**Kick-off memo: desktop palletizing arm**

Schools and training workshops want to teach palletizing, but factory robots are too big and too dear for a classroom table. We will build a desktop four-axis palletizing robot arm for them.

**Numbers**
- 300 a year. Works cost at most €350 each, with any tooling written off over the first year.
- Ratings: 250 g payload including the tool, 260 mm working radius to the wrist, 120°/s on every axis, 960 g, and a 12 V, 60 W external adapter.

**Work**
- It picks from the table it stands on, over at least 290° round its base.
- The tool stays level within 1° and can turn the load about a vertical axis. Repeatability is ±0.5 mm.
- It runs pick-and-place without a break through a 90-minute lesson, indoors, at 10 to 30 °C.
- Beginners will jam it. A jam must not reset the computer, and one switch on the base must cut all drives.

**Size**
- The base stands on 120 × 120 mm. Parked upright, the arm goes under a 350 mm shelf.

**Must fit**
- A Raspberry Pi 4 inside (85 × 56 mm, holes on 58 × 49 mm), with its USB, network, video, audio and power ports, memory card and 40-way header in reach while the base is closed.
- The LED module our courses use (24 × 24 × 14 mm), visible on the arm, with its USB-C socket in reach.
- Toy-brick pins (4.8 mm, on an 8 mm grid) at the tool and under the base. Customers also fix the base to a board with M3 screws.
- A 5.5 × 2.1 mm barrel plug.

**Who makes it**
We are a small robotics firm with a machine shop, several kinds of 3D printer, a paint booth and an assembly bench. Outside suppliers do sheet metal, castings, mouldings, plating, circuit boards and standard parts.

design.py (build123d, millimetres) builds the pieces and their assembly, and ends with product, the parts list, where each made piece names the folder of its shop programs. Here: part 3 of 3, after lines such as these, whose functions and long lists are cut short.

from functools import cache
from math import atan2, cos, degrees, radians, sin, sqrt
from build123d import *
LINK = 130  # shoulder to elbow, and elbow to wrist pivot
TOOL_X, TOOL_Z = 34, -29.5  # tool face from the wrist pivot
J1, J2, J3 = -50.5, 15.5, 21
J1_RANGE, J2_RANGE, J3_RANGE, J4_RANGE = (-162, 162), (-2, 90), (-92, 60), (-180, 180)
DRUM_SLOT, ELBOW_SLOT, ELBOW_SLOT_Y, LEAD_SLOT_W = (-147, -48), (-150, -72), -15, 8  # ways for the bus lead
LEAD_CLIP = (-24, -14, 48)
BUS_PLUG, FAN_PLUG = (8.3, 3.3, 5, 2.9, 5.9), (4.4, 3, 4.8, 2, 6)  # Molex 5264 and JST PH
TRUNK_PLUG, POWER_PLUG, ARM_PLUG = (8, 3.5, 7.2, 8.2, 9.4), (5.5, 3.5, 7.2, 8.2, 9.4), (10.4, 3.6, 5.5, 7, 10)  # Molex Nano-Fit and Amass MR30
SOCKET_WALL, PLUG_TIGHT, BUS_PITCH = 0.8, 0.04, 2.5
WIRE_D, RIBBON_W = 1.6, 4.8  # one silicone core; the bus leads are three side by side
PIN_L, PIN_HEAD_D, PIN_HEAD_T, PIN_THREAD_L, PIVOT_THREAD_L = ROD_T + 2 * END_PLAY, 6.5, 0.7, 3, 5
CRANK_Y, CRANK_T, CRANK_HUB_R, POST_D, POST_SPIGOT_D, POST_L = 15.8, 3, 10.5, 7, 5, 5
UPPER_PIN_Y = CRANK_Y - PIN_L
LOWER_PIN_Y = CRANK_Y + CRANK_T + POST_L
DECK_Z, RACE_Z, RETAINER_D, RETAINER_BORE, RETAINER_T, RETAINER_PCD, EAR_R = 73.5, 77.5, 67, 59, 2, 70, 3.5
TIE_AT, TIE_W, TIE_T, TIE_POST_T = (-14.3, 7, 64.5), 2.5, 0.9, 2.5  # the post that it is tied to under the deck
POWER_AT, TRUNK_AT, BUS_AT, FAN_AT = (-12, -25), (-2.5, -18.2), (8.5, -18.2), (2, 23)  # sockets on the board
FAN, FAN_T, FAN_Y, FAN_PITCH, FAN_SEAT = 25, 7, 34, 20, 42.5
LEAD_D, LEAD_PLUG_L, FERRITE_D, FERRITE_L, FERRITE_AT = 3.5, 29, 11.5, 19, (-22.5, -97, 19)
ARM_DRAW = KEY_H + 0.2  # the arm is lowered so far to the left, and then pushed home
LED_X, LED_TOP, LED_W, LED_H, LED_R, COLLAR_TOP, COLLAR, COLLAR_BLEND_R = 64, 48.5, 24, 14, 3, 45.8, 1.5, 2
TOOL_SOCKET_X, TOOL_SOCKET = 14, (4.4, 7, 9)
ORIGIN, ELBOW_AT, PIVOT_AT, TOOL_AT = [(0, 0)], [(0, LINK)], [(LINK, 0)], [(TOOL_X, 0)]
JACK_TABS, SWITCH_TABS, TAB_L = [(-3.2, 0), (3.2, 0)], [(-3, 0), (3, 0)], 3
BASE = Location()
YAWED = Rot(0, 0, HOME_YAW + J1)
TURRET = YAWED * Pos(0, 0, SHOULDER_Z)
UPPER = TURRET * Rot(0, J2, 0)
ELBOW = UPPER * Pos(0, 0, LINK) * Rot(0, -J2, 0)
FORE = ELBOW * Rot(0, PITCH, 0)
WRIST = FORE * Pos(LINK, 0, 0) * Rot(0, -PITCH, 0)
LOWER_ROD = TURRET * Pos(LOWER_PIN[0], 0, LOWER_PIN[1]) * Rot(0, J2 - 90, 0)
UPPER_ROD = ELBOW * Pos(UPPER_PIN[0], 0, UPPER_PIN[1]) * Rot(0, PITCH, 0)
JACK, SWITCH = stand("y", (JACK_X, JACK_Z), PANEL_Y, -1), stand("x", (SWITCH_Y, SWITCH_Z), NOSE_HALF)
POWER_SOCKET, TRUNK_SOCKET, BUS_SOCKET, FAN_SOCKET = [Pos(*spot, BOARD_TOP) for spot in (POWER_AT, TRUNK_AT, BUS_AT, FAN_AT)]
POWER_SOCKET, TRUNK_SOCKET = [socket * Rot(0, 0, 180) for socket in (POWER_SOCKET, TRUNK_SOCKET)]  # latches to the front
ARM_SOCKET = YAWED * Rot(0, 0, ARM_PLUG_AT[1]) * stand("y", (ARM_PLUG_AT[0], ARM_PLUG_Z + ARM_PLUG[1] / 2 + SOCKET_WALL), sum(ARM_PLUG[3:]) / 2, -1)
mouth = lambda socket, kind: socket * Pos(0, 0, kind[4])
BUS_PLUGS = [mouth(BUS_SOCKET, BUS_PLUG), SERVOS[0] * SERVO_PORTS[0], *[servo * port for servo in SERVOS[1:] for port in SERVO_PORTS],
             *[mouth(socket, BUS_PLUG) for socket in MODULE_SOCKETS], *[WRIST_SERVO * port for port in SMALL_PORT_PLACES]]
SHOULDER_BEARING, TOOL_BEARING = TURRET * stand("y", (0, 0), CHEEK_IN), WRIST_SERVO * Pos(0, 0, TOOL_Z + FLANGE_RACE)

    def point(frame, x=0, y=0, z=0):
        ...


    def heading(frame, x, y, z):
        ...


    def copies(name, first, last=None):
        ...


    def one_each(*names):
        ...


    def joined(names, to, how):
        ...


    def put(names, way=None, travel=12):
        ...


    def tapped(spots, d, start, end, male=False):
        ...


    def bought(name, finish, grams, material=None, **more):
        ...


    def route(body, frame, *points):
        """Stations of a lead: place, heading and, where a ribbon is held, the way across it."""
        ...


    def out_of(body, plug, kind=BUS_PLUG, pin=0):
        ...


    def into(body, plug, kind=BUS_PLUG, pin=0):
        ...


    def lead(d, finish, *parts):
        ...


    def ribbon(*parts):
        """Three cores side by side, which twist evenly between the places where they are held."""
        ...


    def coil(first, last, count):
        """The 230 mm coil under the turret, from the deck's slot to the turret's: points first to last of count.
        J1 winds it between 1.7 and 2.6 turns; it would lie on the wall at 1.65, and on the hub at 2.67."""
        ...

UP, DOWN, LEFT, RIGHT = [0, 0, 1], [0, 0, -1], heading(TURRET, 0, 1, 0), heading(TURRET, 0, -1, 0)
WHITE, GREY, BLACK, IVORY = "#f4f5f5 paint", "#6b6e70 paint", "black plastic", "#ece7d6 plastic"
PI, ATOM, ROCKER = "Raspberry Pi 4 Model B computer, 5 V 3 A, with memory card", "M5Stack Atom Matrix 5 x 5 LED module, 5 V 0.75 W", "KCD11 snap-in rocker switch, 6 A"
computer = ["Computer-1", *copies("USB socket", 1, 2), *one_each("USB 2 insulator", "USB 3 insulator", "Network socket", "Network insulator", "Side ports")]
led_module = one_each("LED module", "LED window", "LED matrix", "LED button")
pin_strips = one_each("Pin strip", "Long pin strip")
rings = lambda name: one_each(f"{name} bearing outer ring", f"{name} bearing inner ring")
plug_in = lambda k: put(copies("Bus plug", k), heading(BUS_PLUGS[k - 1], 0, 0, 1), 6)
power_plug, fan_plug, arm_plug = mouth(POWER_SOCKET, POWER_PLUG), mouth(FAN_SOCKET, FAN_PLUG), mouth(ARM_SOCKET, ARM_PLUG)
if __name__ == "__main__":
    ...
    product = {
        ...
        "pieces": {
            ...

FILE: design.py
            "Riser socket": bought("board-to-board connector: elevated socket strip 2 x 20, 2.54 mm, 3 A", BLACK, 7),
            "Header": bought("GPIO connector: right-angle socket strip 2 x 20, 2.54 mm, 3 A", BLACK, 4),
            "Power jack": bought("snap-in DC jack 5.5 x 2.1, 12 V 5 A", BLACK, 3, "PA6"),
            "Supply plug": bought("moulded barrel plug 5.5 x 2.1 on the lead of a 12 V 5 A adapter", BLACK, 4),
            "Ferrite": bought("moulded ferrite sleeve on the adapter's lead", BLACK, 6),
            "Power switch": bought(ROCKER, BLACK, 1.6, "PA6"),
            "Switch rocker": bought(ROCKER, "#c8202c plastic", 0.4, "PA6"),
            "Power socket": bought("Molex Nano-Fit connector, 2-way upright header, 2.5 mm, 8 A", BLACK, 0.4),
            "Power plug": bought("Molex Nano-Fit connector, keyed 2-way plug, 2.5 mm, 8 A", BLACK, 0.3),
            "Fan socket": bought("JST PH 2-way upright header, 2 A", IVORY, 0.2),
            "Fan plug": bought("JST PH keyed 2-way plug, 2 A", IVORY, 0.1),
            "Trunk socket": bought("Molex Nano-Fit connector, 3-way upright header, 2.5 mm, 8 A", BLACK, 0.5),
            "Trunk plug": bought("Molex Nano-Fit connector, keyed 3-way plug, 2.5 mm, 8 A", BLACK, 0.4),
            "Arm socket": bought("Amass MR30 connector, 3-way in-line socket, 15 A", BLACK, 0.9),
            "Arm plug": bought("Amass MR30 connector, keyed 3-way in-line plug, 15 A", BLACK, 0.9),
            **{name: bought("Molex 5267 connector, 3-way upright header, 2.5 mm, 3 A", IVORY, 0.3) for name in ("Bus socket", "Module socket")},
            "Bus plug": bought("Molex 5264 connector, keyed 3-way plug, 2.5 mm, 3 A", IVORY, 0.3),
            "Cable tie": bought("cable tie 2.5 x 100, cut short", IVORY, 0.1, "PA6"),
            "LED module": bought(ATOM, "#9a9c9e plastic", 11, "PC", threads=tapped(ORIGIN, 2, -LED_H, 5 - LED_H)),
            "LED window": bought(ATOM, "#0b1f18 plastic", 1, "PC"),
            "LED matrix": bought(ATOM, "#19b866 plastic", 2),
            "LED button": bought(ATOM, BLACK, 0.03, "PC"),
            "Pin strip": bought("board-to-board connector: pin strip 1 x 4, 2.54 mm, 3 A", BLACK, 0.3),
            "Long pin strip": bought("board-to-board connector: pin strip 1 x 5, 2.54 mm, 3 A", BLACK, 0.35),
            "Module spacer": bought("nylon spacer 2.2 x 4 x 2.5", IVORY, 0.05, "PA6"),
            "Tool socket": bought("keyed 3-way panel socket, 1.5 mm, 2 A", IVORY, 0.3, "PA6"),
            "Insert M2": {"bought": "INSERT M2x3"},
            "Insert M2.5": {"bought": "INSERT M2.5x4"},
            "Insert M3": {"bought": "INSERT M3x6"},
            "Stop pin": {"bought": "ISO2338 4x10"},
            "Post washer": {"bought": "ISO7089 M3"},
            # Post, cap, servo, plate, horn, sleeve, retainer, hub, disc and flange screws come with a nylon locking patch, as liquid thread lock crazes resin
            **{name: {"bought": "ISO7380 M3x5", "finish": "blackened steel"} for name in ("Post screw", "Fan screw")},
            "Cap screw": {"bought": "ISO10642 M2x4", "finish": "blackened steel"},
            "Servo screw": {"bought": "ISO10642 M2x8", "finish": "blackened steel"},
            **{name: {"bought": "ISO10642 M2x6", "finish": "blackened steel"} for name in ("Plate screw", "Horn screw")},
            **{name: {"bought": "ISO4762 M2.5x6", "finish": "blackened steel"} for name in ("Computer screw", "Board screw", "Shell screw", "Sleeve screw")},
            **{name: {"bought": "ISO4762 M2x8", "finish": "blackened steel"} for name in ("Retainer screw", "Module screw")},
            **{name: {"bought": "ISO4762 M2x6", "finish": "blackened steel"} for name in ("Hub screw", "Cheek screw", "Disc screw", "Wrist screw")},
            "Flange screw": {"bought": "ISO4762 M2x25", "finish": "blackened steel"},
        },
        "bodies": {
            "base": [],
            "turret": [*one_each("Turret", "Left cheek", "Turret hub", "Drive disc", "Horn cap", "Cap screw", "Rod anchor", "Rod sleeve", "Sleeve screw", "Base bearing inner ring", "Shoulder bearing outer ring"),
                       *one_each("Servo horn", "Shoulder servo horn", "Arm socket", "Arm plug"), *copies("Hub screw", 1, 4), *copies("Horn screw", 1, 4), *copies("Cheek screw", 1, 4), *copies("Insert M2", 1, 4)],
            "upper arm": [*one_each("Upper arm right shell", "Upper arm left shell", "Servo plate", "Shoulder servo", "Shoulder disc", "Elbow hub", "Elbow shaft", "Elbow spacer"), "Drive disc-2", "Horn cap-2", "Cap screw-2", "Servo horn-2",
                          *one_each("Shoulder bearing inner ring", "Elbow bearing inner ring", "Crank bearing inner ring"), *copies("Plate screw", 1, 4), *copies("Horn screw", 5, 8), *copies("Shell screw", 5, 8),
                          *copies("Insert M2.5", 12, 15), "Insert M2-5", *copies("Disc screw", 1, 2), *copies("Bus plug", 3, 4)],
            "forearm": [*one_each("Forearm right shell", "Forearm left shell", "Module board", "Module spacer", "Module screw", "Elbow bearing outer ring", "Long bush"), *led_module, *pin_strips, "Servo-2", "Bush-5",
                        *copies("Servo screw", 5, 8), *copies("Shell screw", 9, 12), *copies("Insert M2.5", 16, 19), *copies("Module socket", 1, 2), *copies("Bus plug", 5, 8)],
            "wrist": [*one_each("Wrist housing", "Wrist lever", "Wrist servo", "Flange bearing outer ring", "Tool socket", "Wrist pivot screw", "Lever pivot screw", "Insert M3"), "Rod screw-3",
                      *copies("Wrist screw", 1, 4), *copies("Bus plug", 9, 10)],
            "flange": [*one_each("Tool flange", "Flange hub", "Wrist servo horn", "Flange bearing inner ring"), *copies("Flange screw", 1, 4)],
            "lower rod": ["Lower rod-1", *copies("Bush", 1, 2)],
            "crank": [*one_each("Levelling crank", "Crank post", "Post washer", "Post screw", "Crank bearing outer ring"), *copies("Rod screw", 1, 2)],
            "upper rod": ["Upper rod-1", *copies("Bush", 3, 4)],
        },

        "joins": [
            *joined(copies("Insert M2.5", 1, 4), "Base tray-1", "glue"),
            *joined(copies("Insert M2.5", 5, 11) + ["Stop pin-1"], "Base housing-1", "glue"),
            *joined(copies("Insert M2", 1, 4) + one_each("Base bearing inner ring", "Turret hub", "Drive disc"), "Turret-1", "glue"),
            *joined(["Servo plate-1", "Drive disc-2"], "Upper arm right shell-1", "glue"),
            *joined(one_each("Shoulder bearing outer ring", "Rod anchor"), "Left cheek-1", "glue"),
            *joined(copies("Insert M2.5", 12, 15) + ["Insert M2-5", "Elbow hub-1"], "Upper arm left shell-1", "glue"),
            *joined(copies("Insert M2.5", 16, 19) + one_each("Elbow bearing outer ring", "Long bush"), "Forearm left shell-1", "glue"),
            ["Bush-5", "Forearm right shell-1", "glue"],
            ["Crank bearing outer ring-1", "Levelling crank-1", "glue"],
            *joined(one_each("Insert M3", "Wrist lever", "Flange bearing outer ring", "Tool socket"), "Wrist housing-1", "glue"),
            ["Heat sink-1", "Computer-1", "glue"],
            ["Flange bearing inner ring-1", "Flange hub-1", "press"],
            ["Crank post-1", "Levelling crank-1", "press"],
            # The rods' bushes are pressed in on a sizing mandrel, so their bores are sized last, to 4 H7
            *joined(copies("Bush", 1, 2), "Lower rod-1", "press"),
            *joined(copies("Bush", 3, 4), "Upper rod-1", "press"),
            *joined(one_each("Power jack", "Power switch"), "Base housing-1", "snap"),
            ["Cable tie-1", "Base housing-1", "tie"],
            *joined(one_each("Header", "Riser socket", "Power socket", "Trunk socket", "Bus socket", "Fan socket"), "Interface board-1", "solder"),
            *joined(copies("Module socket", 1, 2) + pin_strips, "Module board-1", "solder"),
            # The Pi comes with its ports soldered on, and the network port's shield folded round its insulator
            *joined(copies("USB socket", 1, 2) + one_each("Network socket", "Side ports"), "Computer-1", "solder"),
            ["Network insulator-1", "Network socket-1", "crimp"],
            *[[f"Bus plug-{k}", socket, "press"] for k, socket in enumerate(["Bus socket-1", "Servo-1", *["Shoulder servo-1"] * 2, *["Servo-2"] * 2, *copies("Module socket", 1, 2), *["Wrist servo-1"] * 2], 1)],
            *[[f"{name} plug-1", f"{name} socket-1", "press"] for name in ("Power", "Trunk", "Arm", "Fan")],
            ["Supply plug-1", "Power jack-1", "press"],
        ],
        # As on every palletizer, J2 and J3 each run their whole range only while their sum stays within PITCH_RANGE: the controller limits it, and the crank's post is its stop.
        "joints": [
            {"name": "J1 base", "type": "hinge", "on": "base", "moves": "turret", "at": [0, 0, RACE_Z + 3], "axis": UP, "range": [a - J1 for a in J1_RANGE]},
            {"name": "J2 shoulder", "type": "hinge", "on": "turret", "moves": "upper arm", "at": point(UPPER), "axis": LEFT, "range": [a - J2 for a in J2_RANGE]},
            {"name": "J3 elbow", "type": "hinge", "on": "upper arm", "moves": "forearm", "at": point(FORE), "axis": LEFT, "range": [a - J3 for a in J3_RANGE]},
            {"name": "wrist pivot", "type": "hinge", "on": "forearm", "moves": "wrist", "at": point(WRIST), "axis": LEFT},
            {"name": "J4 flange", "type": "hinge", "on": "wrist", "moves": "flange", "at": point(TOOL_BEARING), "axis": UP, "range": list(J4_RANGE)},
            {"name": "lower rod pivot", "type": "hinge", "on": "turret", "moves": "lower rod", "at": point(LOWER_ROD, 0, LOWER_PIN_Y + PIN_L / 2), "axis": LEFT},
            {"name": "crank pivot", "type": "hinge", "on": "upper arm", "moves": "crank", "at": point(ELBOW, 0, CRANK_Y + CRANK_T / 2), "axis": LEFT},
            {"name": "upper rod pivot", "type": "hinge", "on": "crank", "moves": "upper rod", "at": point(UPPER_ROD, 0, UPPER_PIN_Y + PIN_L / 2), "axis": LEFT},
        ],
        "loops": [
            {"between": ["lower rod", "crank"], "at": point(LOWER_ROD, LINK, LOWER_PIN_Y + PIN_L / 2), "axis": LEFT},
            {"between": ["upper rod", "wrist"], "at": point(UPPER_ROD, LINK, UPPER_PIN_Y + PIN_L / 2), "axis": LEFT},
        ],
        "drives": [
            # The shoulder's servo is the stronger one of the same case size, as payload and arm ask 1.4 N m of it
            # Its 4.9 N m peak passes from horn to drive disc on four screws in aluminium, and into the resin on eight pegs at 5 MPa, besides the bond.
            {"joint": "J1 base", "by": one_each("Servo", "Servo horn"), "rated": 0.98, "peak": 2.9, "speed": 120, "brake": False},
            {"joint": "J2 shoulder", "by": one_each("Shoulder servo", "Shoulder servo horn"), "rated": 1.57, "peak": 4.9, "speed": 120, "brake": False},
            {"joint": "J3 elbow", "by": ["Servo-2", "Servo horn-2"], "rated": 0.98, "peak": 2.9, "speed": 120, "brake": False},
            {"joint": "J4 flange", "by": one_each("Wrist servo", "Wrist servo horn"), "rated": 0.3, "peak": 0.9, "speed": 120, "brake": False},
        ],
        "tools": [{"on": "Tool flange-1", "at": point(WRIST, TOOL_X, 0, TOOL_Z), "payload_kg": 0.25}],
        # Supply: an external adapter gives 12 V, 5 A -> jack -> rocker switch (the only stop: it cuts all drives) -> interface board: 5 A fuse, reverse and surge protection.
        #   Each servo holds its own driver and magnetic encoder; rated and stalled, J1 and J3 draw 0.9 and 2.7 A, J2 1.4 and 4.2 A, J4 0.2 and 0.6 A; the tool has 0.4 A.
        #   All at rated torque take 3.8 A. The controller holds the servos to 2.9 A by their torque limits, which keeps 1.7 A for the 5 V converter and the LED module. No brakes: switched off, the arm sinks.
        #   Leads are 3 x 22 AWG silicone ribbon: black ground on pin 1, red 12 V on pin 2, white data on pin 3. J1 has its own. The trunk runs through the coil and the arm's plug -> J2 -> J3 -> module board,
        #   2.9 A at rated torque in the first 3 A servo socket, and on through a 0.75 A resettable fuse -> J4 -> tool socket.
        # 5 V rail, 3 A, from the interface board's converter, behind diodes that keep a USB-C supply off the servos: the Pi through the riser socket, the front header, and the fan (0.1 A).
        # 3.3 V rail, 0.6 A, from a regulator on 5 V: the bus buffer on the Pi's UART. 5 V, 0.3 A, from the module board's converter: the LED module through the pin strips.
        # Every lead to the interface board has a loop, so that it is plugged with the board 50 below its posts.
        "cables": [
            lead(LEAD_D, "black rubber", route("base", JACK, (0, 0, LEAD_PLUG_L, 0, 0, 1)),
                 route("base", Pos(FERRITE_AT), (0, 0, FERRITE_L + 3, 0, 0, -1), (0, 0, -3, 0, 0, -1), (-5, -14, LEAD_D / 2 - FERRITE_AT[2], -0.4, -1, 0), (-16, -38, LEAD_D / 2 - FERRITE_AT[2], -0.5, -1, 0))),
            lead(WIRE_D, "red rubber", route("base", JACK, (*JACK_TABS[1], -17, 0, 0, -1)), route("base", BASE, (-7, -31.5, 60, 1, 0, 0.3), (0, -39, 61, 0.2, -1, 0)), route("base", SWITCH, (*SWITCH_TABS[0], -13, 0, 0, 1))),
            lead(WIRE_D, "red rubber", route("base", SWITCH, (*SWITCH_TABS[1], -13, 0, 0, -1)),
                 route("base", BASE, (11, -41.5, 64, -0.3, 0, 1), (9, -45, 73, -0.6, -0.5, 0.6), (-4, -49, 76, -1, 0, 0), (-13, -40, 73, 0, 1, -0.4), (-11, -31, 67, 0.1, 1, -0.5)), into("base", power_plug, POWER_PLUG, -BUS_PITCH / 2)),
            lead(WIRE_D, "black rubber", route("base", JACK, (*JACK_TABS[0], -17, 0, 0, -1)),
                 route("base", BASE, (-19.4, -28, 56.5, 0, 1, -0.1), (-22, -14, 54, -0.3, 1, -0.1), (-25, -5, 60, -0.1, 0.2, 1), (-21.5, -12, 66, 0.45, -0.9, 0.1), (-16.5, -20, 65, 0.5, -0.8, -0.3)), into("base", power_plug, POWER_PLUG, BUS_PITCH / 2)),
            *[lead(1.2, colour, route("base", BASE, (FAN_AT[0] + x, FAN_Y, 51.5, 0, -1, 0), (9, 27 + x, 51.5, 1, -0.1, 0), (20, 25 + x, 53, 1, -0.4, 0.2), (25, 21 + x, 61, 0, -0.3, 1), (17, 21 + x, 67, -1, 0.1, 0), (5 + x, 22.7, 60, -0.6, 0.1, -0.8)),
                   into("base", fan_plug, FAN_PLUG, x)) for x, colour in ((-1, "red rubber"), (1, "black rubber"))],
            *ribbon(out_of("base", BUS_PLUGS[0]), route("base", BASE, (9, -18.2, 59, 0.15, 0, 1), (22, -19, 68, 1, -0.1, 0), (34, -20, 61, 0.1, -0.4, -1), (31.7, -25, 52.5, -0.65, -0.15, -0.7), (26.5, -20, 49.5, -0.25, 1, 0)), into("base", BUS_PLUGS[1])),
            *ribbon(out_of("base", mouth(TRUNK_SOCKET, TRUNK_PLUG), TRUNK_PLUG),
                   route("base", BASE, (-6.5, -18.2, 68, -0.75, 0.05, 0.65), (-22, -15, 70.5, -1, 0.35, 0), (-34, 1, 66, -0.1, 1, -0.5), (-30, 11, 57, 0.7, 0.3, -0.6), (-20, 8, 54, 1, -0.4, 0.2),
                         (TIE_AT[0], TIE_AT[1] - 0.9, TIE_AT[2] - 2, 0, 0, 1, 1, 0, 0), (TIE_AT[0], TIE_AT[1] - 0.9, 69, 0, 0, 1, 1, 0, 0), (TIE_AT[0], 1.6, 75.8, 0.05, -0.85, 0.5), *coil(0, 8, 16)),
                   route("turret", BASE, *coil(9, 16, 16)), route("turret", YAWED, (-18.4, -6.5, 84, 0.4, -0.7, 0.6), (-15.1, -15.7, 89.1, 0.1, -0.95, 0.3, 0.95, 0.1, 0), (-16.1, -25.2, 92.5, -0.7, -0.7, 0.15, 1, -1, 0), (-23.5, -27.3, 93.1, -0.97, 0.25, 0)),
                   route("turret", ARM_SOCKET, (0, 0, 0, 0, 0, 1, 1, 0, 0))),
            *ribbon(route("turret", arm_plug, (0, 0, ARM_PLUG[3], 0, 0, 1, -1, 0, 0)), route("turret", TURRET, (-38.2, -1.8, -34.6, -0.1, 0.72, 0.68), (-35, 1.5, -28.6, 0.75, 0.2, 0.63)),
                   route("upper arm", UPPER, (-14, 8, -22, 1, 0.3, -0.1), (4, 10, -22, 1, -0.15, 0.3), (18, 2, -6, 0.5, -0.3, 1), (29, -2.5, 15, 0.15, 0, 1)), into("upper arm", BUS_PLUGS[2])),
            *ribbon(out_of("upper arm", BUS_PLUGS[3]), route("upper arm", UPPER, (-24, -6, 34, -0.1, -0.6, 0.8), (*LEAD_CLIP, 0, -0.1, 1), (-19, -15, 72, 0.15, 0, 1)),
                   route("forearm", FORE, (0, ELBOW_SLOT_Y, -41, -0.2, 0, 1, 0, 1, 0), (-12, ELBOW_SLOT_Y, -26, -0.85, 0, 0.5), (-25, -4, -21, 0, 1, 0), (-14, 8, -24, 1, 0, -0.25), (14, 5.5, -27, 1, -0.1, 0)), into("forearm", BUS_PLUGS[4])),
            *ribbon(out_of("forearm", BUS_PLUGS[5]), route("forearm", FORE, (30, 0, 22, 0.65, -0.75, 0), (35, -7, 17, 0.4, -0.35, -0.85), (41, -5.5, 12.5, 0.6, 0.8, 0)), into("forearm", BUS_PLUGS[6])),
            # The wrist's lead has a loop under the module board, which it pays out as the forearm rises
            *ribbon(out_of("forearm", BUS_PLUGS[7]), route("forearm", FORE, (74, -0.3, 15, -0.75, -0.05, -0.65), (70.5, -0.7, 8, 0, -0.05, -1), (77, -1.2, 1.5, 1, -0.05, 0), (92, -2, 0, 1, -0.05, -0.25), (106, -2.5, -4, 1, 0, 0.3)),
                   route("wrist", WRIST, (-4, -2.5, 13, 1, 0, 0.3)), into("wrist", BUS_PLUGS[8])),
            *ribbon(out_of("wrist", BUS_PLUGS[9]), route("wrist", WRIST, (0.3, 1.5, 1, 0, -0.15, -1), (7, 0.3, -5, 1, -0.1, 0), (TOOL_SOCKET_X - TOOL_SOCKET[0] / 2, 0, -5, 1, 0, 0, 0, 1, 0))),
        ],
        "order": [
            put(["Base tray-1"]),
            put(copies("Insert M2.5", 1, 4), UP),
            put(computer, UP, 20),
            put(copies("Computer screw", 1, 4), UP, 20),
            put(["Heat sink-1"], UP, 20),
            {"group": "interface", "steps": [
                put(["Interface board-1"]),
                put(one_each("Header", "Power socket", "Trunk socket", "Bus socket", "Fan socket"), UP),
                put(["Riser socket-1"], DOWN),
                put(one_each("Power plug", "Trunk plug", "Bus plug", "Fan plug"), UP)]},
            {"group": "turret", "steps": [
                put(["Turret-1"]),
                put(copies("Insert M2", 1, 4) + ["Drive disc-1"], LEFT),
                put(one_each("Turret hub", "Bearing retainer"), DOWN),
                put(rings("Base"), DOWN),
                {"group": "arm plug", "steps": [put(["Arm socket-1"]), put(["Arm plug-1"], heading(ARM_SOCKET, 0, 0, 1))]},
                put(["@arm plug"], UP, 20)]},
            {"group": "housing", "steps": [
                put(["Base housing-1"]),
                put(copies("Insert M2.5", 5, 11), DOWN, 20),
                put(["Stop pin-1"], UP),
                put(one_each("Servo", "Servo horn"), DOWN, 60),
                put(copies("Servo screw", 1, 4), UP, 20),
                plug_in(2),
                put(["@turret"], UP, 20),
                put(copies("Retainer screw", 1, 4), DOWN, 60),
                put(copies("Hub screw", 1, 4), UP, 20),
                {"put": ["Cable tie-1"], "in_place": "tied"},
                put(["Power jack-1"], [0, -1, 0], 22),
                put(one_each("Power switch", "Switch rocker"), [1, 0, 0], 30),
                put(["Fan-1"], DOWN, 40),
                put(copies("Fan screw", 1, 2), [0, 1, 0]),
                {"put": ["@interface"], "path": [[0, 2.8, 0], [0, 0, -50]]},
                put(copies("Board screw", 1, 3), DOWN, 25)]},
            put(["@housing"], UP, 30),
            put(copies("Shell screw", 1, 4), DOWN, 36),
            {"group": "flange hub", "steps": [put(["Flange hub-1"]), put(rings("Flange"), UP)]},
            {"group": "upper rod", "steps": [put(["Upper rod-1"]), put(copies("Bush", 3, 4), LEFT)]},
            # While insert and lever are bonded, a jig screwed to their three threads holds the pivots in line, and the lever at its angle to the bearing's seat.
            {"group": "wrist", "steps": [
                put(["Wrist housing-1"]),
                put(["Insert M3-1"], RIGHT), put(["Wrist lever-1"], LEFT),
                {"put": ["Tool socket-1"], "path": [[0, 0, 7], [40 * v for v in heading(WRIST, -1, 0, 0)]]},  # from inside, with its lead and plug on
                put(one_each("Wrist servo", "Wrist servo horn"), heading(WRIST, -1, 0, 0), 60),
                put(copies("Wrist screw", 1, 4), UP),
                plug_in(9), plug_in(10),
                put(["@flange hub"], DOWN, 15),
                put(["Tool flange-1"], DOWN),
                put(copies("Flange screw", 1, 4), DOWN, 32),
                put(["@upper rod"], LEFT),
                put(["Rod screw-3"], LEFT)]},
            {"group": "module", "steps": [
                put(["Module board-1"]),
                put(copies("Module socket", 1, 2), heading(FORE, 0, 0, -1)),
                put(pin_strips + ["Module spacer-1"], heading(FORE, 0, 0, 1)),
                put(led_module, heading(FORE, 0, 0, 1)),
                put(["Module screw-1"], heading(FORE, 0, 0, -1)),
                plug_in(7), plug_in(8)]},
            {"group": "forearm cover", "steps": [
                put(["Forearm right shell-1"]),
                put(["Bush-5"], LEFT, 25),
                put(["Servo-2", "Servo horn-2"], LEFT, 30),
                put(copies("Servo screw", 5, 8), RIGHT),
                plug_in(5), plug_in(6),
                put(["@module"], LEFT, 20)]},
            {"group": "upper arm cover", "steps": [
                put(["Upper arm right shell-1"]),
                put(["Servo plate-1", "Drive disc-2"], LEFT, 30),
                put(one_each("Shoulder servo", "Shoulder servo horn"), LEFT, 35),
                put(copies("Plate screw", 1, 4), RIGHT),
                plug_in(3), plug_in(4)]},
            {"group": "cheek", "steps": [put(["Left cheek-1"]), put(rings("Shoulder"), RIGHT), put(["Rod anchor-1"], RIGHT)]},
            {"group": "upper arm", "steps": [
                put(["Upper arm left shell-1"]),
                put(copies("Insert M2.5", 12, 15) + ["Elbow hub-1"], RIGHT), put(["Insert M2-5"], LEFT),
                put(["@cheek"], LEFT),
                put(["Shoulder disc-1"], LEFT), put(["Disc screw-1"], LEFT)]},
            {"group": "crank", "steps": [
                put(["Levelling crank-1"]),
                put(["Crank post-1"], LEFT),
                put(["Post washer-1"], RIGHT), put(["Post screw-1"], RIGHT),
                put(rings("Crank"), RIGHT),
                put(["Elbow shaft-1"], RIGHT, 15),
                put(["Elbow spacer-1"], LEFT)]},
            {"group": "lower rod", "steps": [put(["Lower rod-1"]), put(copies("Bush", 1, 2), LEFT)]},
            # The left shells and the whole linkage go together first, open to the right: there a key holds the rod's sleeve and the elbow's shaft against their screws.
            {"group": "arm", "steps": [
                put(["Forearm left shell-1"]),
                put(copies("Insert M2.5", 16, 19) + ["Long bush-1"], RIGHT, 25), put(rings("Elbow"), RIGHT, 25),
                put(["@crank"], RIGHT, 30),
                put(["@lower rod"], LEFT),
                put(["Rod screw-1"], LEFT),
                put(["@upper arm"], LEFT, 35),
                put(["Rod sleeve-1"], RIGHT, 30),
                put(["Sleeve screw-1", "Disc screw-2"], LEFT),
                put(["@wrist"], RIGHT, 40),
                put(["Rod screw-2"], RIGHT, 25), put(["Lever pivot screw-1"], LEFT),
                put(["@forearm cover"], RIGHT, 40),
                put(copies("Shell screw", 9, 12), RIGHT, 30), put(["Wrist pivot screw-1"], RIGHT),
                put(["@upper arm cover"], RIGHT, 40),
                put(copies("Shell screw", 5, 8), RIGHT, 36),
                put(copies("Horn screw", 5, 8), RIGHT),
                put(["Horn cap-2"], RIGHT), put(["Cap screw-2"], RIGHT)]},
            # The arm's tail is plugged to the trunk, and the pair laid in its bed, just before the arm is lowered.
            {"put": ["@arm"], "path": [[ARM_DRAW * v for v in LEFT], [0, 0, 90]]},
            put(copies("Cheek screw", 1, 4), LEFT, 15),
            put(copies("Horn screw", 1, 4), RIGHT),
            put(["Horn cap-1"], RIGHT), put(["Cap screw-1"], RIGHT),
            put(["Supply plug-1"], [0, -1, 0]),
            put(["Ferrite-1"], [0, -1, 0]),
        ],
        "show": [
            {"move": {"J1 base": -25, "J2 shoulder": 25, "J3 elbow": -20, "J4 flange": 0}, "seconds": 0.8},
            {"move": {"J1 base": -25, "J2 shoulder": 52, "J3 elbow": -32, "J4 flange": 25}, "seconds": 0.7},
            {"move": {"J1 base": -25, "J2 shoulder": 15, "J3 elbow": -45, "J4 flange": 25}, "seconds": 0.8},
            {"move": {"J1 base": 140, "J2 shoulder": 15, "J3 elbow": -45, "J4 flange": -140}, "seconds": 1.7},
            {"move": {"J1 base": 140, "J2 shoulder": 30, "J3 elbow": 8, "J4 flange": -160}, "seconds": 0.8},
            {"move": {"J1 base": 0, "J2 shoulder": 0, "J3 elbow": 0, "J4 flange": 0}, "seconds": 1.6},
        ],
        "stands": False,
        "mounted": ["Base tray-1"],
        "spec": {"grams": 960, "volts": 12, "watts": 60, "loads": [{"on": "Tool flange-1", "newtons": 2.5, "way": DOWN, "at": point(WRIST, TOOL_X, 0, TOOL_Z)}]},
    }
